We sell table and garden goods, and customers ask for a traditional lantern for a large candle, to stand on a terrace table or hang by the door.
We need a candle lantern for our mid-priced range, about 400 a year.

1. Candle: it takes any pillar candle up to 75 mm across and 200 mm high, weighing 0.8 kg. A centred candle stays at least 20 mm from all glass. The flame is seen from all four sides.
2. Size: it packs whole into our carton, 170 x 170 x 590 mm inside. In use it may be up to 700 mm high.
3. Mass: at most 2 kg without the candle.
4. Way in: a clear opening of at least 95 x 300 mm for hand and candle. One hand opens and shuts it, with less than 10 N on the catch. It stays shut while carried, and nothing has to be taken off and put down.
5. Burning: the candle burns steadily with the lantern shut. Light rain slanting up to 20 degrees from vertical must not fall in through the top.
6. Carrying: it can be carried lit with a bare hand, and hung from a hook of 10 mm rod. Hanging, it bears a pull of 80 N without lasting bend.
7. Standing: shut, it stays upright on a slope of 10 degrees.
8. Spills: it holds 100 ml of melted wax without leaking onto the table.
9. Repair: a broken pane can be changed with hand tools and no heat. Our glazier cuts to +-1 mm.
10. Look and cost: dark, traditional and visibly handmade. Cost matters, but buyers in this range pay for some handwork.

---

**What the candle and the carton settle**

1. **Loads.** The candle weighs 8 N. With a lantern of about 1.6 kg, the hook carries 24 N in use. The 80 N pull therefore governs the handle, roof and seams, at 20 N per corner if there are four posts.

2. **A square body, 139 mm across.** The candle and its clearance need 75 + 2 x 20 = 115 mm between panes. I give 131 mm, which leaves 28 mm each side. A round glass chimney would fit the carton, but our glazier cannot cut one. With a catch standing 11 mm proud, the carton would allow a body of about 158 mm. That only adds glass and mass.

3. **Thin sheet and thin glass.** The frame is 0.5 mm DC01 steel and the panes are 2 mm window glass. The glass weighs 0.84 kg: three panes of 118 x 353 mm and one of 122 x 356 mm. Steel adds about 0.75 kg. Glass of 3 mm would add 0.42 kg and pass the 2 kg limit. Sheet of 0.8 mm would add about 0.36 kg and leave almost no margin.

**A frame that is soldered first and glazed last**

4. **Soft solder for the fixed seams.** It closes the tray against wax, joins thin sheet without burning through, and looks handmade. Spot welds would leave the tray's corners open. Each post laps the pan's rims over about 150 mm2, so 20 N is about 0.13 N/mm2.

5. **Floor as a closed tray.** Inside it is 138 mm square, and wax can rise 8.75 mm before it reaches the lowest edge: 167 ml, less 6 ml for the panes and 39 ml for a 75 mm candle. The price is that rain which gets in cannot drain and must be tipped out.

6. **Panes held by tongues.** Grooves closed by the roof would expose the glass to soldering heat and lock it in. Instead each fixed pane stands on the floor against the posts' hems, and eight tongues are pressed over its long edges. Play is 0.75 mm at each side and 1.5 mm above, enough for +-1 mm glass. Leaned 17 degrees, a pane is 338 mm high and 105 mm deep, so it passes edge-on through a 108 x 339 mm opening. Cut 1 mm too long, it still passes when leaned 17.3 degrees: 338.6 x 107.2 mm.

**Getting in with one hand**

7. **The whole front is a hinged door.** A pane that slides up would have to rise 300 mm in front of the roof and be held there. A lift-out pane has to be put down. The door leaves 108 x 339 mm clear and, until it has its stay, swings 191 degrees. Its channels are only 5.5 mm wide, so they hide nothing that the 15 mm posts do not already hide.

8. **Slim hinges in the corner.** Barrels 4.2 mm across lie between stile and post, on loose 2 mm pins. The door stands on the lower hinge. The upper one has its knuckles the other way up and 0.3 mm of play, so the door cannot lift off until the pins are drawn.

9. **A sliding wire latch.** A turn button needs a pivot through the stile, but the glass edge is only 2 mm from the door's edge. A doubled 1.5 mm spring wire runs in a guide outside the stile. One leg drops behind a keeper; the other is bowed and gives friction. The bolt is free after 11 mm of its 15 mm lift, and the same grip pulls the door open.

**Air in, heat out, rain off**

10. **Inlet round the door.** The door stands 1.5 mm off the posts: 2 x 339 x 1.5 = 1,017 mm2, less about 130 mm2 at the hinges and the latch guide. No holes are needed in the tray.

11. **Open crown under a cap.** The pyramid roof leads hot gas to a neck of about 1,000 mm2 clear. Holes of 6 mm in the roof would have to number 35 for the same area, and would admit rain. The 71 mm cap stands 22 mm above the neck. At the neck's corners, the worst place, it overhangs by 11.5 mm and so shades rain up to 27 degrees from vertical. The crown points reach out to the rim and are less well shaded. Near their tips the rim is about 4 mm above them, and a drop at 20 degrees gets 4 x tan 20 = 1.5 mm in under it. It strikes only their top 5 mm, but would run down their inner faces into the neck. So a 4 mm gutter of folded sheet lies across each point, below the wet part. It slopes to one side and empties past the point's edge, 8 mm outside the neck, onto the roof. Its solder sits in the hot gas, and the burning test must show that it holds.

**Hanging from the hottest place**

12. **Ears that do not rely on solder alone.** Two ears of 1 mm S235 carry the handle. Their roots are 39 mm wide below a neck 33 mm wide inside, so they jam if their own solder softens, as long as the roof's hip seams hold. Those are soft solder too, so two 3 mm rivets also hold each root to its roof slope, and the burning test must show that the seams at the eaves stay cool enough to bear the load. They hook over the cap's rim, and the cap, 0.8 mm thick, is the strut between them.

13. **A folding ring.** A fixed ring 600 mm up would not enter the carton, and a lower one brings the hand nearer the heat. This one stands 82 mm clear above the cap and folds onto the roof, for a packed height of 530 mm. The strap is 22 x 1.5 mm S235. With its legs free, bending at the top is 40 N x 31.75 mm / 8.1 mm3 = about 155 N/mm2, under the 235 N/mm2 yield.

**Making 400 a year**

- Pan, foot, posts, roof and the door's bottom strip: laser-cut, folded and hemmed on a brake. The ears and the four gutters are cut and folded without hems. Dies would not pay. Bends need relief at the corners and flanges long enough to lie on the die.
- Cap: spun, so it is round and without undercuts.
- Handle: laser, brake, then rolls.
- Door channels, knuckles, guide and keeper: laser, then formed over a mandrel or rod.
- Latch and hinge pins: bent or headed wire.
- Bought: cut glass with dulled edges, four 3 mm rivets for the ears' roots, two longer ones for the handle and two DIN 137 M3 wave washers, which keep the handle where it is put.
- Finish: darkened and clear-lacquered after soldering, with the hinge bores masked.

**Assembly**

1. Solder the foot under the pan, then the four posts into it, sealing the corners.
2. Hook the ears over the cap and rivet each root to its roof slope, then solder ears and slopes round the cap and a gutter across each crown point; spring the posts into the skirts and solder.
3. Solder the door frame and latch guide. Line up all four knuckles on one rod and solder them. Add the keeper.
4. Wash, darken and lacquer both frames.
5. Fit the back pane through a side opening, then the side panes through the doorway; press the tongues down.
6. Fit the latch, slide in the door pane from below and fold the bottom strip's two tongues under it; hang the door, drop in the pins and fasten the stay, which is not in the model yet.
7. Rivet on the handle over its washers.

**Check against the brief**

The model that follows does not yet have the changes called for in 6 below and in the last paragraph. Both hold up its release.

1. Candle: met, 28 mm to the nearest pane; glazed on four sides.
2. Size: met, about 146 x 150 mm over latch and body, 530 mm packed, 600 mm in use.
3. Mass: met, about 1.6 kg.
4. Way in: opening met, 108 x 339 mm. Nothing has to be taken off. The latch should need about 3 N, an estimate to be tested; whether the same friction keeps the door bolted while it is carried is to be tested too.
5. Burning: to be tested. Rain: met by the sums in point 11. The cap keeps free-falling drops out of the neck, and the gutters turn off what strikes the crown points; to be tested with a watering can.
6. Carrying lit: to be tested. The ring takes a 10 mm hook. The 80 N pull is missed: the ears should reach at most 190 N/mm2, but a cautious estimate has the crown points yielding from about 45 N. The points must be made wider or thicker, to a size worked out to stay below yield at 80 N. Ears, cap and points have to be reckoned as one frame, because stiffer points also draw more of the pull, and the gutters must still reach past the points' edges. The mass has about 0.4 kg to spare. Then proof-load the first lantern.
7. Slope: met. The foot bears 62 mm out, the door shifts the weight 4 mm forward, and the centre of gravity is about 225 mm up: atan(58/225) = 14 degrees.
8. Wax: met, about 120 ml round a 75 mm candle.
9. Repair: met, though the tongues bear bending back only a few times.
10. Look: dark finish and visible seams. Cost: not costed; material, bought parts and handwork must be priced for 400 a year before release, and the client must be asked what price the range will bear.

One weakness lies outside the list. The open door stops against the post only about 4 mm from its pins. A push somewhere between 1 and 5 N at its free edge may bend stile or post. The slim hinges stay, and this is to be tested: a free-standing lantern turns on its table at about 3 N, which may not be soon enough, and a door forced while the body is held will bend. That can crack or loosen its glass, so the door needs a stay above the opening, fixed well away from the pins, that stops it a little past a right angle; nearer 180 degrees it would pull straight through the pins and hold nothing; it costs one more part. Its length, its two fixings and the way it folds over the shut door, clear of the roof, have still to be worked out.

design.py (build123d, millimetres) builds the pieces and their assembly, and ends with product, the parts list, where each made piece names the folder of its shop programs. Its other words: bodies: what moves as one, the first standing still; joins: how the copies of a body hold; joints: a tree, each at 0 in the pose drawn; after: joints that move first; holds_by: the pair that keeps a setting, or hand, or load; stops: copies that meet at the end of a range; order: each copy with the way it comes from, and how far; show: about six seconds of the product at work; bends: pressed aside as the other moves; carries: the load of its use; yearly: how many are made in a year; spec: the ratings, loads, sizes and flows of such a product.

FILE: design.py
"""Tall square candle lantern of soldered sheet steel and glass."""
from math import acos, asin, atan, cos, degrees, hypot, radians, sin, sqrt, tan

from build123d import *

HEIGHT = 600
T, BEND = 0.5, 0.5  # sheet and its inside bend radius
TURN = T + BEND  # outside bend radius
HEM, HEM_R = 3, 0.25  # folded edges of the four openings, the door's strip and the foot
FOLD = T + HEM_R  # outside radius of a hem
STOUT = 1  # sheet of ears, knuckles and keeper
CLEAR = 0.5  # between the door and what it passes

# Body
BODY, POST_LEG = 138, 15  # across the posts
RIM, RIM_L = 10, 135  # rims of pan and roof; they end just short of the open door's stile
OUTSIDE, OPENING = BODY / 2 + T, BODY - 2 * POST_LEG
RIM_HEM = OPENING - 2 * TURN
FOOT_L, FOOT_H = 104, 11  # length and height of the foot's four runners
FOOT, FOOT_FLANGE, FOOT_WINDOW_R = 126, 6, 3  # across the runners
FLOOR = FOOT_H + T

# Fixed panes: they go in last, on the slant through an opening, and tongues of the posts are pressed down over their edges
GLASS, PANE_W, PANE_H, GLASS_PLAY, PANE_TILT = 2, 118, 353, 0.75, 17  # window glass, cut to +-1; play at each edge
SEAT_X = BODY / 2 - 2 * FOLD  # the panes lie on the posts' hems
SEAT_W = (PANE_W - OPENING) / 2 + GLASS_PLAY - FOLD
TONGUES, TONGUE_W, TONGUE_L, TONGUE_PITCH = 4, 12, 4.5, 100  # along each edge of a pane
STAGGER = 8  # the open tongues of a post's two legs pass each other
LEDGE, HEADROOM = 3, 1.5  # the hems of the roof's skirts turn in over the panes

# Roof, crown and cap
EAVE, ROOF_H, NECK = 370, 110, 34
RUN = OUTSIDE - NECK / 2
LEAN, SLANT = degrees(atan(RUN / ROOF_H)), hypot(RUN, ROOF_H)
HIP = degrees(acos(sin(radians(LEAN)) ** 2))  # angle from one face to the next
SLOPE = Plane((OUTSIDE, 0, 0), (0, -1, 0), (-ROOF_H, 0, -RUN))  # outside of the face toward +x, from the eaves up
SKIRT_HEM = FLOOR + PANE_H + HEADROOM - BEND - (EAVE - RIM + FOLD)
LAP = 4  # seams under the hips
POST_H = EAVE - TURN * tan(radians(LEAN / 2)) - FLOOR - BEND
FLARE, POINT, TIP = 45, 30, 9  # crown points: lean, length, width at the cap
TIP_TAB, TIP_END, TIP_SAG = 5, 7, 0.3  # tab under the cap and the cap's curve across it
EAR_X, PIVOT = 30.5, 521
EAR_W, DOVETAIL, DOVETAIL_W = 30, 12, 39  # the ears wedge under the roof's neck
EAR_ROOT = NECK / 2 - T / cos(radians(LEAN))
ROOT_RIVET_X, ROOT_RIVET_DOWN, ROOT_GRIP = 10, 7, T + STOUT  # two rivets hold each ear's root to its roof slope, below the neck
ROOT_RIVET_Y = SLANT + T * tan(radians(LEAN)) - ROOT_RIVET_DOWN  # on SLOPE
CROWN = Plane((NECK / 2, 0, EAVE + ROOF_H), (0, -1, 0), (-cos(radians(FLARE)), 0, sin(radians(FLARE))))  # outside of the point toward +x, from the neck up
EAR_IN = (NECK / 2 - EAR_ROOT) * cos(radians(FLARE)) + STOUT  # from CROWN to an ear's inner face
GUTTER, GUTTER_L, GUTTER_AT, GUTTER_TILT = 4, 25, (-1.5, 18), 12  # across each point: it empties past the edge, outside the neck
KNEE_X, KNEE_Z = EAR_ROOT + POINT * sin(radians(FLARE)), EAVE + ROOF_H + POINT * cos(radians(FLARE))
CAP_D, CAP_H, CAP_FLANK, CAP_BLEND = 71, 10.5, 8.5, 14
CAP_T = 0.8  # the cap is the strut between the ears
BOSS_D, BOSS_H, BOSS_BLEND = 24, 4, 2
CAP_Z = KNEE_Z + (KNEE_X - CAP_D / 2) * tan(radians(FLARE)) - STOUT / cos(radians(FLARE))

# Handle
RING_D, STRAP_W, KINK, LEG_END = 88, 22, 39, 7
STRAP_T, SEAMS, SEAM_W, SEAM_DEEP = 1.5, (-4, 4), 0.45, 0.3  # the rolls take no hemmed strip: a solid strap, tumbled, with scored seams
WASHER_D, WASHER_T = 7, 0.5  # DIN 137 wave washer between ear and strap: it keeps the handle where it is put
STRAP_X, RIVET_GRIP = EAR_X + WASHER_T, STOUT + WASHER_T + STRAP_T
RIVET_D, RIVET_HOLE, RIVET_HEAD_D, RIVET_HEAD_H = 3, 3.2, 5.2, 1.8
HANDLE_SWING = 147.2  # until the ring lies on the roof

# Hinges: rolled knuckles, soldered by leaves that lie behind the stile, and by a fillet along each barrel
BORE, KNUCKLE, HINGES = 2.2, 17.5, (100, 257)
LEAF, LEAF_END, CURL, CRANK = 8, 15.5, 290, 30  # the post's knuckle is cranked, so that the door's clears the post
END_PLAY = 0.3  # the door stands on the lower hinge, and the upper one keeps it from lifting
PIN_D, PIN_L, PIN_HEAD_D, PIN_HEAD_H, PIN_CHAMFER = 2, 36, 3.5, 0.8, 0.4  # loose pins
BARREL_R = BORE / 2 + STOUT
BARREL_Y = -BODY / 2 - CLEAR - BARREL_R

# Door: it stands off the body by the leaves, and the flame draws its air through this gap
DOOR_W, DOOR_H, CHANNEL = 126, EAVE - FOOT_H, 5.5
GROOVE, DOOR_PANE = 2.4, (122, 356)  # the pane slides in from below
BEAD = GROOVE / 2 + T  # outside radius of a door channel's back
DOOR_Y = BARREL_Y + BORE / 2 - BEAD
STRIP_LAP, CLIP_L, CLIP_PITCH = 3, 2.5, 70  # the bottom strip laps the stiles, and two tongues of it fold under the pane
REACH = BEAD + CLEAR + BARREL_R  # a barrel lies in the corner between stile and post
SKEW = asin((BARREL_Y - DOOR_Y) / REACH)
BARREL_X = DOOR_W / 2 - BEAD + REACH * cos(SKEW)
CORNER = Vector(BODY / 2 - TURN - BARREL_X, TURN - BODY / 2 - BARREL_Y)  # from the hinge to the centre of the post's bend
OPEN = atan(CORNER.Y / CORNER.X) - acos((REACH**2 + CORNER.length**2 - (BEAD + TURN) ** 2) / (2 * REACH * CORNER.length))
DOOR_SWING = 180 + degrees(OPEN - SKEW)  # until the stile lies along the post's corner

# Latch: a doubled spring wire in a flat guide, in which it cannot swivel. The rear leg is the bolt, the front leg its friction spring
WIRE, WIRE_R, WIRE_CHAMFER = 1.5, 3, 0.4
GRIP, LATCH_LEG, LIFT = 5, 29, 15  # the bolt's length and lift
GUIDE, GUIDE_Z, GUIDE_T, GUIDE_R = 18, 212, 0.8, WIRE / 2 + 0.2
LATCH_X, LATCH_Y = -DOOR_W / 2 - GUIDE_T - GUIDE_R, -BODY / 2 - GUIDE_T - WIRE / 2  # the guide meets the post when the door is shut
LATCH_SEAT = sqrt((WIRE_R - WIRE / 2) ** 2 - (WIRE_R - GUIDE_R) ** 2)  # the bends sink so far into the guide
BOW, BOW_FREE = 2, 24  # degrees of the spring leg as it sits, and so many more when free: about 3 N to lift
BOW_R = round((GUIDE - LATCH_SEAT + LIFT) / radians(BOW))
BARB, BARB_L = 60, 2  # ends the lift; the legs are pinched together to pass it through the guide
GUIDE_LONG = 2 * WIRE_R + WIRE + (GUIDE - LATCH_SEAT) ** 2 / (2 * BOW_R)  # inside
KEEPER, KEEPER_Z, KEEPER_LEAF, KEEPER_LIP, BOLT_PLAY = 7, 200, 10, 4.3, 0.3  # a strap round the post's corner
MOUTH, MOUTH_L = 30, 3.5  # its flared top leads the bolt in and draws the door shut

QUARTERS, GLAZED = (0, 90, 180, 270), (0, 90, 180)
ON_EDGE = (Align.CENTER, Align.MIN)
UPRIGHT = (Align.CENTER, Align.CENTER, Align.MIN)


def setback(angle, radius=TURN):
    """From a sharp corner to the start of its bend."""
    return radius * tan(radians(angle / 2))


def bend(plane, a, b, angle, radius=BEND, t=T):
    """Bends the sheet on plane at its edge a-b, up for a positive angle. Gives the flange's plane: x along the edge, y away from it."""
    a, b, up = plane.from_local_coords(a), plane.from_local_coords(b), plane.z_dir
    axis = Axis(a + up * (radius + t), b - a) if angle > 0 else Axis(a - up * radius, a - b)
    revolve(Face(Wire.make_polygon([a, b, b + up * t, a + up * t])), axis, abs(angle))
    return Plane(axis.position + ((a + b) / 2 - axis.position).rotate(axis, abs(angle)), b - a, up.rotate(axis, abs(angle)))


def flange(plane, width, at, angle, radius=BEND, t=T):
    """A centred bend across the sheet, at y = at."""
    return bend(plane, (-width / 2, at), (width / 2, at), angle, radius, t)


def panel(plane, width, length, end_width=None, t=T):
    """A flat of sheet that runs along y from the plane's origin."""
    end = (end_width or width) / 2
    with BuildSketch(plane) as flat:
        Polygon((-width / 2, 0), (width / 2, 0), (end, length), (-end, length), align=None)
    extrude(flat.sketch, t, dir=plane.z_dir)


def hem(plane, width, at, length=HEM):
    back = flange(plane, width, at, 180, HEM_R)
    panel(back, width, length)
    return back


def rim(plane, high, hem_length=HEM):
    """A mitred rim, hemmed between the posts."""
    panel(plane, RIM_L, high - FOLD, RIM_L - 2 * high)
    return hem(plane, RIM_HEM, high - FOLD, hem_length)


def tongue(plane, x, at, angle, radius, length, lacks):
    """A tongue bent down from the edge y = at. Until the glass is in, it lacks some degrees of its angle."""
    tip = Plane(plane.from_local_coords((x, at)), plane.x_dir, plane.z_dir)
    if lacks < angle:
        tip = flange(tip, TONGUE_W, 0, lacks - angle, radius)
    panel(tip, TONGUE_W, length + radians(lacks) * (radius + T / 2))


def make_floor_pan():
    """A closed tray for spilt wax: the solder round each post's foot seals its corners."""
    side = 2 * (OUTSIDE - TURN)
    with BuildPart() as pan:
        Box(side, side, T, align=UPRIGHT)
        for turn in QUARTERS:
            rim(flange(Plane.XY.rotated((0, 0, turn)), RIM_L, side / 2, 90), RIM - TURN)
    return pan.part


def make_foot():
    side, window, high = FOOT - 2 * TURN, FOOT - 2 * FOOT_FLANGE, FOOT_H - TURN - FOLD
    with BuildPart() as foot:
        with BuildSketch():
            Rectangle(side, side)
            RectangleRounded(window, window, FOOT_WINDOW_R, mode=Mode.SUBTRACT)
        extrude(amount=T)
        for turn in QUARTERS:
            runner = flange(Plane.XY.rotated((0, 0, turn)), FOOT_L, side / 2, 90)
            panel(runner, FOOT_L, high)
            hem(runner, FOOT_L, high)
    return foot.part


def pane_seat(plane, at, lacks):
    """A post's hem, with the tongues that wrap a pane's edge."""
    seat = hem(plane, POST_H, at, SEAT_W)
    for i in range(TONGUES):
        tongue(seat, STAGGER + (i - (TONGUES - 1) / 2) * TONGUE_PITCH, SEAT_W, 180, GLASS / 2, TONGUE_L, lacks)


def make_post(lacks=0, doorway=False):
    """An angle with both edges hemmed. The origin is the middle of the outside corner."""
    side, leg = Plane((0, FOLD - POST_LEG, 0), (0, 0, 1), (-1, 0, 0)), POST_LEG - TURN - FOLD
    with BuildPart() as post:
        panel(side, POST_H, leg)
        pane_seat(Plane(side.origin, -side.x_dir, side.z_dir), 0, lacks)
        front = flange(side, POST_H, leg, 90)
        panel(front, POST_H, leg)
        if doorway:
            hem(front, POST_H, leg)
        else:
            pane_seat(front, leg, lacks)
    return post.part


def make_door_post(lacks=0):
    return make_post(lacks, doorway=True)


def roof_slope(hip_back, neck_back):
    """A roof face toward +x with its skirt; the origin is the middle of the eaves. Gives the ends of one hip on SLOPE."""
    low, high = [Vector(OUTSIDE - (y * RUN + hip_back * hypot(RUN, SLANT)) / SLANT, y) for y in (setback(LEAN), SLANT - neck_back)]
    with BuildSketch(SLOPE) as face:
        Polygon(low, high, (-high.X, high.Y), (-low.X, low.Y), align=None)
    extrude(face.sketch, T, dir=SLOPE.z_dir)
    skirt = bend(SLOPE, (RIM_L / 2, low.Y), (-RIM_L / 2, low.Y), LEAN)
    skirt_hem = rim(skirt, RIM - low.Y, SKIRT_HEM)
    panel(flange(skirt_hem, RIM_HEM, SKIRT_HEM, -90), RIM_HEM, LEDGE)
    return low, high


def rivet_holes(plane, y, t=T):
    """Holes for the rivets of an ear's root, through the sheet on plane."""
    with BuildSketch(plane.offset(-t)) as holes:
        with Locations((-ROOT_RIVET_X, y), (ROOT_RIVET_X, y)):
            Circle(RIVET_HOLE / 2)
    extrude(holes.sketch, 3 * t, dir=plane.z_dir, mode=Mode.SUBTRACT)


def make_roof_face():
    neck_back = setback(LEAN + FLARE, BEND)
    point = POINT - (NECK / 2 - EAR_ROOT) * sin(radians(FLARE)) - STOUT - CAP_T - TIP_SAG
    length = point - neck_back - TURN
    with BuildPart() as roof:
        _, high = roof_slope(T, neck_back)
        crown = flange(SLOPE, 2 * high.X, high.Y, -LEAN - FLARE)
        panel(crown, 2 * high.X, length, TIP)
        panel(flange(crown, TIP, length, 90), TIP, TIP_TAB, TIP_END)
    return roof.part


def make_roof_side():
    with BuildPart() as roof:
        low, high = roof_slope(setback(HIP) + T / sin(radians(HIP)), T)
        rivet_holes(SLOPE, ROOT_RIVET_Y)
        up_hip = (high - low).normalized()
        a, b = low + up_hip * LAP, high - up_hip * TURN
        for start, end in ((b, a), ((-a.X, a.Y), (-b.X, b.Y))):
            panel(bend(SLOPE, start, end, HIP), (b - a).length, LAP, (b - a).length - LAP)
    return roof.part


def make_ear():
    """The origin is on the lantern's axis, level with the neck."""
    t, shoulder = STOUT, (KNEE_X - EAR_X) / cos(radians(FLARE))
    neck_back, knee_back, ear_back = setback(LEAN + FLARE, t), setback(90, 2 * t), setback(90 - FLARE, t)
    point, seat = POINT - neck_back - knee_back, shoulder - knee_back - ear_back
    ear_h = PIVOT - KNEE_Z - shoulder * sin(radians(FLARE)) - ear_back
    root = Plane(Vector(EAR_ROOT, 0, 0) - SLOPE.y_dir * (DOVETAIL + neck_back), SLOPE.x_dir, SLOPE.z_dir)
    with BuildPart() as ear:
        panel(root, DOVETAIL_W, DOVETAIL, EAR_W, t)
        rivet_holes(root, DOVETAIL + neck_back - ROOT_RIVET_DOWN, t)
        crown = flange(root, EAR_W, DOVETAIL, -LEAN - FLARE, t, t)
        panel(crown, EAR_W, point, TIP, t)
        over_cap = flange(crown, TIP, point, 90, t, t)
        panel(over_cap, TIP, seat, t=t)
        with BuildSketch(flange(over_cap, TIP, seat, FLARE - 90, t, t)):
            Rectangle(TIP, ear_h, align=ON_EDGE)
            with Locations((0, ear_h)):
                Circle(TIP / 2)
                Circle(RIVET_HOLE / 2, mode=Mode.SUBTRACT)
        extrude(amount=t)
    return ear.part


def make_gutter():
    """An angle that lies on a crown point; y runs down the point, from the upper edge."""
    leg = GUTTER - TURN
    with BuildPart() as gutter:
        panel(Plane.XY, GUTTER_L, leg)
        panel(flange(Plane.XY, GUTTER_L, leg, 90), GUTTER_L, leg)
    return gutter.part


def cap_line():
    """The cap's outside in section, from the top of the boss to the rim."""
    root, shoulder = (BOSS_D / 2, CAP_H), (CAP_D / 2 - CAP_FLANK, CAP_FLANK * tan(radians(FLARE)))
    with BuildLine() as line:
        TangentArc((0, CAP_H + BOSS_H), root, tangent=(1, 0))
        FilletPolyline(root, shoulder, (CAP_D / 2, 0), radius=CAP_BLEND)
    wire = line.wire()
    return wire.fillet_2d(BOSS_BLEND, [wire.vertices().sort_by(Axis.X)[1]])


def make_cap():
    with BuildPart() as cap:
        with BuildSketch(Plane.XZ):
            outside = cap_line()
            inside = outside.offset_2d(CAP_T, side=Side.RIGHT, closed=False)
            make_face([*outside.edges(), *inside.edges(), *[Edge.make_line(outside @ end, inside @ end) for end in (0, 1)]])
        revolve(axis=Axis.Z)
    return cap.part


def make_handle():
    t, kink, ring_r = STRAP_T, radians(KINK), RING_D / 2 - STRAP_T
    flat = (ring_r * cos(kink) - STRAP_X - 2 * t * (1 - cos(kink))) / sin(kink)
    rise = HEIGHT - PIVOT - RING_D / 2
    leg = rise - (2 * t + ring_r) * sin(kink) - flat * cos(kink)
    with BuildPart() as handle:
        for side in (1, -1):
            plane = Plane((side * STRAP_X, 0, 0), (0, side, 0), (side, 0, 0))
            with BuildSketch(plane) as end:
                with Locations((0, -LEG_END)):
                    Rectangle(STRAP_W, LEG_END + leg, align=ON_EDGE)
                fillet(end.vertices().group_by(Axis.Y)[0], LEG_END)
                Circle(RIVET_HOLE / 2, mode=Mode.SUBTRACT)
            extrude(amount=t)
            lead = flange(plane, STRAP_W, leg, KINK, t, t)
            panel(lead, STRAP_W, flat, t=t)
        flange(lead, STRAP_W, flat, -180 - 2 * KINK, ring_r, t)
        with BuildSketch(Plane((0, 0, rise), (cos(kink), 0, -sin(kink)), (sin(kink), 0, cos(kink)))):
            with Locations(*[(ring_r, y) for y in SEAMS]):
                Rectangle(2 * SEAM_DEEP, SEAM_W)
        revolve(axis=Axis((0, 0, rise), (0, -1, 0)), revolution_arc=180 + 2 * KINK, mode=Mode.SUBTRACT)
    return handle.part


def make_rivet(grip=RIVET_GRIP):
    with BuildPart() as rivet:
        with BuildSketch(Plane.XZ):
            with BuildLine():
                Polyline((RIVET_HEAD_D / 2, 0), (RIVET_D / 2, 0), (RIVET_D / 2, -grip), (RIVET_HEAD_D / 2, -grip))
                TangentArc((0, RIVET_HEAD_H), (RIVET_HEAD_D / 2, 0), tangent=(1, 0))
                TangentArc((0, -grip - RIVET_HEAD_H), (RIVET_HEAD_D / 2, -grip), tangent=(1, 0))
                Line((0, RIVET_HEAD_H), (0, -grip - RIVET_HEAD_H))
            make_face()
        revolve(axis=Axis.Z)
    return rivet.part


def make_root_rivet():
    return make_rivet(ROOT_GRIP)


def make_wave_washer():
    with BuildPart() as washer:
        Cylinder(WASHER_D / 2, WASHER_T, align=UPRIGHT)
        Hole(RIVET_HOLE / 2)
    return washer.part


def make_side_pane():
    with BuildPart() as sheet:
        Box(GLASS, PANE_W, PANE_H, align=(Align.MAX, Align.CENTER, Align.MIN))
    return sheet.part


def make_door_pane():
    with BuildPart() as sheet:
        Box(DOOR_PANE[0], GLASS, DOOR_PANE[1], align=UPRIGHT)
    return sheet.part


def channel(length, foot_mitre):
    """A U along z, mitred at the top, its back at x = 0 and its groove open toward -x."""
    with BuildPart() as edge:
        with BuildSketch():
            for r, mode in ((BEAD, Mode.ADD), (GROOVE / 2, Mode.SUBTRACT)):
                with Locations((-BEAD - CHANNEL, 0)):
                    SlotCenterToCenter(2 * CHANNEL, 2 * r, mode=mode)
        extrude(amount=length / 2 - T, both=True)
        with BuildSketch(Plane.XZ):
            Polygon((0, -length / 2), (0, length / 2), (-CHANNEL, length / 2 - CHANNEL), (-CHANNEL, foot_mitre - length / 2), align=None)
        extrude(amount=CHANNEL, both=True, mode=Mode.INTERSECT)
    return edge.part


def make_door_stile():
    return channel(DOOR_H, 0)


def make_door_rail():
    return channel(DOOR_W, CHANNEL)


def make_door_strip(lacks=0):
    """The origin is the middle of its lower edge, on the face toward the pane."""
    length, high = DOOR_W - 2 * (CHANNEL - STRIP_LAP), CHANNEL - FOLD
    with BuildPart() as strip:
        panel(Plane.XZ, length, high)
        hem(Plane.XZ, length, high)
        for x in (-CLIP_PITCH / 2, CLIP_PITCH / 2):
            tongue(Plane.XZ.rotated((0, 180, 0)), x, 0, 90, BEND, CLIP_L, lacks)
    return strip.part


def make_knuckle():
    """The origin is the middle of the bore; the leaf runs toward -x."""
    leaf = Plane((-LEAF, BARREL_R, 0), (0, 0, -1), (0, -1, 0))
    with BuildPart() as knuckle:
        panel(leaf, LEAF_END, LEAF, KNUCKLE, STOUT)
        flange(leaf, KNUCKLE, LEAF, CURL, BORE / 2, STOUT)
    return knuckle.part


def make_post_knuckle():
    spare = BARREL_R - 2 * STOUT  # the barrel's radius over the crank's
    ramp = (CLEAR + spare * (1 - cos(radians(CRANK)))) / sin(radians(CRANK))
    run = ramp * cos(radians(CRANK)) - spare * sin(radians(CRANK))
    leaf = Plane((-LEAF - run, BARREL_R + CLEAR, 0), (0, 0, -1), (0, -1, 0))
    with BuildPart() as knuckle:
        panel(leaf, LEAF_END, LEAF, KNUCKLE, STOUT)
        crank = flange(leaf, KNUCKLE, LEAF, CRANK, STOUT, STOUT)
        panel(crank, KNUCKLE, ramp, t=STOUT)
        flange(crank, KNUCKLE, ramp, CURL - CRANK, BORE / 2, STOUT)
    return knuckle.part


def make_hinge_pin():
    """The origin is under the head."""
    with BuildPart() as pin:
        Cylinder(PIN_HEAD_D / 2, PIN_HEAD_H, align=UPRIGHT)
        with BuildSketch():
            Circle(PIN_D / 2)
        extrude(amount=-PIN_L)
        chamfer(pin.edges().sort_by(Axis.Z)[0], PIN_CHAMFER)
    return pin.part


def make_latch_guide():
    """A strip wrapped round both legs, soldered on the stile's front and back. The origin is on the bolt's axis, level with the guide's middle."""
    t, side = GUIDE_T, GUIDE_LONG - 2 * GUIDE_R
    leaf = Plane((CHANNEL - DOOR_W / 2 - LATCH_X, DOOR_Y - BEAD - LATCH_Y, 0), (0, 0, 1), (0, -1, 0))
    reach, ahead = CHANNEL - t, leaf.origin.Y - 2 * t + GUIDE_LONG - WIRE / 2 - GUIDE_R
    with BuildPart() as guide:
        panel(leaf, GUIDE, reach, t=t)
        inner = flange(leaf, GUIDE, reach, 90, t, t)
        panel(inner, GUIDE, ahead, t=t)
        outer = flange(inner, GUIDE, ahead, -180, GUIDE_R, t)
        panel(outer, GUIDE, side, t=t)
        panel(flange(outer, GUIDE, side, -180, GUIDE_R, t), GUIDE, side - ahead - 2 * t, t=t)
    return guide.part

def make_keeper():
    """The origin is on the post's side, level with its front and with the keeper's middle."""
    ahead = GUIDE_T + WIRE + BOLT_PLAY - STOUT
    leaf = Plane((-STOUT, KEEPER_LEAF, 0), (0, 0, 1), (1, 0, 0))
    with BuildPart() as keeper:
        panel(leaf, KEEPER, KEEPER_LEAF + ahead, t=STOUT)
        lip = flange(leaf, KEEPER, KEEPER_LEAF + ahead, 90, STOUT, STOUT)
        panel(lip, KEEPER, KEEPER_LIP, t=STOUT)
        panel(bend(lip, (KEEPER / 2, KEEPER_LIP), (KEEPER / 2, T), -MOUTH, STOUT, STOUT), KEEPER_LIP - T, MOUTH_L, t=STOUT)
    return keeper.part


def make_latch():
    """The origin is where the bolt starts to bend into the grip."""
    with BuildPart() as latch:
        with BuildLine():
            bolt = Line((0, 0, -LATCH_LEG), (0, 0, 0))
            knee = TangentArc(bolt @ 1, (-WIRE_R, 0, WIRE_R), tangent=bolt % 1)
            grip = Line(knee @ 1, knee @ 1 + (-GRIP, 0, 0))
            loop = TangentArc(grip @ 1, grip @ 1 + (0, -2 * WIRE_R, 0), tangent=grip % 1)
            back = Line(loop @ 1, loop @ 1 + (GRIP, 0, 0))
            TangentArc(back @ 1, (0, -2 * WIRE_R, 0), tangent=back % 1)
        with BuildLine(Plane.YZ):
            bow = JernArc((-2 * WIRE_R, 0), (0, -1), BOW_R, -BOW)
            barb = JernArc(bow @ 1, bow % 1, WIRE_R, -BARB)
            Line(barb @ 1, barb @ 1 + (barb % 1) * BARB_L)
        with BuildSketch(Plane.XY.offset(-LATCH_LEG)):
            Circle(WIRE / 2)
        sweep()
        chamfer(latch.faces().filter_by(GeomType.PLANE).edges(), WIRE_CHAMFER)
    return latch.part

if __name__ == "__main__":
    post, door_post, side_pane = make_post(), make_door_post(), make_side_pane()
    roof_face, roof_side, ear = make_roof_face(), make_roof_side(), make_ear()
    rivet, washer, stile = make_rivet(), make_wave_washer(), make_door_stile()
    root_rivet, gutter = make_root_rivet(), make_gutter()
    slopes = [Rot(0, 0, turn) * Pos(0, 0, EAVE) * SLOPE.location for turn in (0, 180)]
    points = ((0, EAR_IN), (180, EAR_IN), (90, T), (270, T))
    knuckle, post_knuckle, pin = make_knuckle(), make_post_knuckle(), make_hinge_pin()
    door, corner = Pos(0, DOOR_Y, FOOT_H), Pos(BODY / 2, BODY / 2, 0)
    mid_post = Pos(0, 0, FLOOR + BEND + POST_H / 2)
    lower, upper = (Pos(BARREL_X, BARREL_Y, z) for z in HINGES)
    above, below = Pos(0, 0, KNUCKLE / 2), Pos(0, 0, -KNUCKLE / 2)
    assembly = Compound(children=[
        Pos(0, 0, FOOT_H) * make_floor_pan(),  # Floor pan-1
        Pos(0, 0, FOOT_H) * Rot(180, 0, 0) * make_foot(),  # Foot-1
        *[mid_post * Rot(0, 0, turn) * corner * post for turn in (0, 90)],  # Post
        *[mid_post * turn * corner * door_post for turn in (Rot(180, 0, 0), Rot(0, 0, 180))],  # Door post
        *[Rot(0, 0, turn) * Pos(0, 0, EAVE) * roof_side for turn in (0, 180)],  # Roof side
        *[Rot(0, 0, turn) * Pos(0, 0, EAVE + ROOF_H) * ear for turn in (0, 180)],  # Ear
        *[Rot(0, 0, turn) * Pos(0, 0, EAVE) * roof_face for turn in (90, 270)],  # Roof face
        *[slope * Pos(x, ROOT_RIVET_Y, 0) * Rot(180, 0, 0) * root_rivet for slope in slopes for x in (-ROOT_RIVET_X, ROOT_RIVET_X)],  # Root rivet
        *[Rot(0, 0, turn) * CROWN.location * Pos(*GUTTER_AT, deep) * Rot(0, 0, 180 + GUTTER_TILT) * gutter for turn, deep in points],  # Gutter
        Pos(0, 0, CAP_Z) * make_cap(),  # Cap-1
        Pos(0, 0, PIVOT) * make_handle(),  # Handle-1
        *[Rot(0, 0, turn) * Pos(EAR_X, 0, PIVOT) * Rot(0, 90, 0) * washer for turn in (0, 180)],  # Wave washer
        *[Rot(0, 0, turn) * Pos(STRAP_X + STRAP_T, 0, PIVOT) * Rot(0, 90, 0) * rivet for turn in (0, 180)],  # Rivet
        *[Rot(0, 0, turn) * Pos(SEAT_X, 0, FLOOR) * side_pane for turn in GLAZED],  # Side pane
        door * Pos(0, 0, T) * make_door_pane(),  # Door pane-1
        *[door * Rot(0, 0, turn) * Pos(DOOR_W / 2, 0, DOOR_H / 2) * stile for turn in (0, 180)],  # Door stile
        door * Pos(0, 0, DOOR_H) * Rot(0, 270, 0) * make_door_rail(),  # Door rail-1
        door * Pos(0, -BEAD, TURN) * make_door_strip(),  # Door strip-1
        *[place * knuckle for place in (lower * above, upper * Pos(0, 0, -END_PLAY) * below)],  # Knuckle
        *[place * post_knuckle for place in (lower * below, upper * above)],  # Post knuckle
        *[hinge * Pos(0, 0, KNUCKLE) * pin for hinge in (lower, upper)],  # Hinge pin
        Pos(LATCH_X, LATCH_Y, GUIDE_Z + GUIDE / 2) * make_latch_guide(),  # Latch guide-1
        Pos(-BODY / 2, -BODY / 2, KEEPER_Z + KEEPER / 2) * make_keeper(),  # Keeper-1
        Pos(LATCH_X, LATCH_Y, GUIDE_Z + GUIDE - LATCH_SEAT) * make_latch(),  # Latch-1
    ])


def made(folder, material="steel DC01", **more):
    return {"folder": folder, "material": material, "finish": "blackened steel", **more}  # darkened to a blue-brown under clear lacquer


def glass(width, height):
    return {"bought": f"float glass {width:g} x {height:g} x {GLASS}, edges dulled", "finish": "clear", "material": "glass"}


def copies(piece, *numbers):
    return [f"{piece}-{n}" for n in numbers]


def put(names, *way, travel=20):
    return {"put": [names] if isinstance(names, str) else names, "from": list(way), "travel": travel}


def glaze(name, turn, out):
    """From its seat the pane leans inward, rises over the rim, and leaves along its own width."""
    x, y = (Vector(way).rotate(Axis.Z, turn) for way in ((1, 0, 0), (0, 1, 0)))
    at = x * (SEAT_X - GLASS) + (0, 0, FLOOR)
    middle = at + (x * GLASS + (0, 0, PANE_H)).rotate(Axis((0, 0, 0), y), -PANE_TILT) / 2
    path = [Vector(0, 0, (FOOT_H + EAVE) / 2) - middle, y * out * BODY]
    return {"put": [name], "turn": {"at": list(at), "axis": list(y), "angle": -PANE_TILT}, "path": [list(move) for move in path]}


CORNERS = ["Door post-1", "Post-1", "Post-2", "Door post-2"]  # from the hinge side round the back
FACES = ["Roof side-1", "Roof face-1", "Roof side-2", "Roof face-2"]  # right, back, left, front
SOLDERED = [  # lead-free soft solder, laid with an iron
    *[(piece, "Floor pan-1") for piece in ["Foot-1", *CORNERS]],
    *[(point, "Cap-1") for point in copies("Ear", 1, 2) + copies("Roof face", 1, 2)],
    *zip(copies("Ear", 1, 2), copies("Roof side", 1, 2)),
    *zip(copies("Gutter", 1, 2, 3, 4), copies("Ear", 1, 2) + copies("Roof face", 1, 2)),
    *[(side, face) for side in FACES[::2] for face in FACES[1::2]],
    *[(CORNERS[(i + k) % 4], face) for i, face in enumerate(FACES) for k in (0, 1)],
    *[(stile, rail) for stile in copies("Door stile", 1, 2) for rail in ("Door rail-1", "Door strip-1")],
    *[pair for n in (1, 2) for pair in ((f"Post knuckle-{n}", "Door post-1"), (f"Knuckle-{n}", "Door stile-1"))],
    ("Latch guide-1", "Door stile-2"), ("Keeper-1", "Door post-2"),
]

product = {
    "name": "Tall square candle lantern",
    "yearly": 400,
    "pieces": {
        "Floor pan": made("floor_pan"), "Foot": made("foot"), "Post": made("post", set=True), "Door post": made("door_post", set=True),
        "Roof side": made("roof_side"), "Roof face": made("roof_face"), "Cap": made("cap"), "Gutter": made("gutter"),
        "Ear": made("ear", "mild steel S235"), "Handle": made("handle", "mild steel S235"),
        "Door stile": made("door_stile"), "Door rail": made("door_rail"), "Door strip": made("door_strip", set=True),
        "Knuckle": made("knuckle", "mild steel S235"), "Post knuckle": made("post_knuckle", "mild steel S235"),
        "Hinge pin": made("hinge_pin", "mild steel S235"),
        "Latch guide": made("latch_guide"), "Keeper": made("keeper", "mild steel S235"),
        "Latch": made("latch", "spring steel", flexible=True),
        "Rivet": {"bought": f"RIVET {RIVET_D}x{RIVET_GRIP:g}", "finish": "blackened steel"},
        "Root rivet": {"bought": f"RIVET {RIVET_D}x{ROOT_GRIP:g}", "finish": "blackened steel"},
        "Wave washer": {"bought": f"DIN137 M{RIVET_D}", "finish": "blackened steel"},
        "Side pane": glass(PANE_W, PANE_H), "Door pane": glass(*DOOR_PANE),
    },
    "bodies": {
        "frame": ["Floor pan-1"],
        "door": ["Door pane-1", *copies("Door stile", 1, 2), "Door rail-1", "Door strip-1", *copies("Knuckle", 1, 2), "Hinge pin-1", "Latch guide-1"],
        "latch": ["Latch-1"],
        "handle": ["Handle-1"],
    },
    "joins": [
        *[[a, b, "solder"] for a, b in SOLDERED],
        *[[pane, "Floor pan-1", "rests"] for pane in copies("Side pane", 1, 2, 3)],  # with play under their tongues and ledges
        ["Hinge pin-1", "Knuckle-1", "rests"], ["Hinge pin-2", "Post knuckle-2", "rests"],
    ],
    "joints": [
        {"name": "door", "type": "hinge", "on": "frame", "moves": "door", "at": [BARREL_X, BARREL_Y, HINGES[0]], "axis": [0, 0, 1],
         "range": [0, DOOR_SWING], "after": {"latch": LIFT}},
        {"name": "latch", "type": "slide", "on": "door", "moves": "latch", "at": [LATCH_X, LATCH_Y, GUIDE_Z], "axis": [0, 0, 1],
         "range": [0, LIFT], "holds_by": ["Latch-1", "Latch guide-1"]},
        {"name": "handle", "type": "hinge", "on": "frame", "moves": "handle", "at": [0, 0, PIVOT], "axis": [1, 0, 0],
         "range": [-HANDLE_SWING, HANDLE_SWING], "holds_by": ["Wave washer-1", "Handle-1"]},  # both washers press on it
    ],
    "bends": [["Latch-1", "Latch guide-1"]],
    "stops": [
        {"joint": "door", "at": 0, "between": ["Latch guide-1", "Door post-2"]},
        {"joint": "door", "at": DOOR_SWING, "between": ["Door stile-1", "Door post-1"]},  # a light stop: a push of 3 N on the open door turns the lantern on its table
        *[{"joint": "latch", "at": at, "between": ["Latch-1", "Latch guide-1"]} for at in (0, LIFT)],
        *[{"joint": "handle", "at": at, "between": ["Handle-1", face]} for at, face in ((-HANDLE_SWING, "Roof face-1"), (HANDLE_SWING, "Roof face-2"))],
    ],
    "order": [
        put("Foot-1", 0, 0, 1), put("Floor pan-1", 0, 0, 1),
        put(CORNERS, 0, 0, 1),
        {"group": "roof", "steps": [
            put("Cap-1", 0, 0, 1),
            put("Ear-1", 1, 0, 0, travel=30), put("Ear-2", -1, 0, 0, travel=30),
            put("Roof side-1", 1, 0, 0, travel=60), put("Roof side-2", -1, 0, 0, travel=60),
            put(copies("Root rivet", 1, 2), cos(radians(LEAN)), 0, sin(radians(LEAN))),  # drawn as set: the inner heads are upset through the open sides
            put(copies("Root rivet", 3, 4), -cos(radians(LEAN)), 0, sin(radians(LEAN))),
            put("Roof face-1", 0, 1, -1, travel=100), put("Roof face-2", 0, -1, -1, travel=100),
            put(copies("Gutter", 1, 2), 0, 1, 0), put(copies("Gutter", 3, 4), 1, 0, 0),  # slid in between the points
        ]},
        put("@roof", 0, 0, 1, travel=30),  # the free posts are sprung in by hand to enter it
        put(copies("Post knuckle", 1, 2), 0, -1, 0),  # all four knuckles are lined up on one rod while they are soldered
        put("Keeper-1", -1, 0, 0),  # the last seam: the bare frame is washed, darkened and lacquered before it is glazed
        glaze("Side pane-2", 90, 1), glaze("Side pane-1", 0, -1), glaze("Side pane-3", 180, 1),
        {"group": "door", "steps": [
            put("Door stile-1", 1, 0, 0), put(copies("Knuckle", 1, 2), 0, 1, 0),
            put("Door rail-1", 0, 0, 1), put("Door stile-2", -1, 0, 0),
            put("Door strip-1", 0, -1, 0), put("Latch guide-1", -1, 0, 0),  # this frame too is finished before it is glazed
            put("Latch-1", 0, 0, 1, travel=45), put("Door pane-1", 0, 0, -1, travel=370),
        ]},
        put("@door", 0, -1, 0, travel=30),
        put(copies("Hinge pin", 1, 2), 0, 0, 1, travel=40),
        put("Handle-1", 0, 0, 1), put(copies("Wave washer", 1, 2), 0, -1, 0),
        put("Rivet-1", 1, 0, 0), put("Rivet-2", -1, 0, 0),  # drawn as set: the inner head is upset after fitting
    ],
    "spec": {
        "size": [None, None, HEIGHT],
        "loads": [{"on": "Handle-1", "newtons": 80, "way": [0, 0, 1], "at": [0, 0, HEIGHT]}],
    },
    "carries": [{"on": ["Floor pan-1"], "newtons": 8}],  # a pillar candle of 75 x 200
    "show": [
        {"move": {"latch": LIFT}, "seconds": 0.6}, {"move": {"door": 110}, "seconds": 1.4},
        {"move": {"door": 0}, "seconds": 1.4}, {"move": {"latch": 0}, "seconds": 0.5},
        {"move": {"handle": HANDLE_SWING}, "seconds": 1.1}, {"move": {"handle": 0}, "seconds": 1},
    ],
}
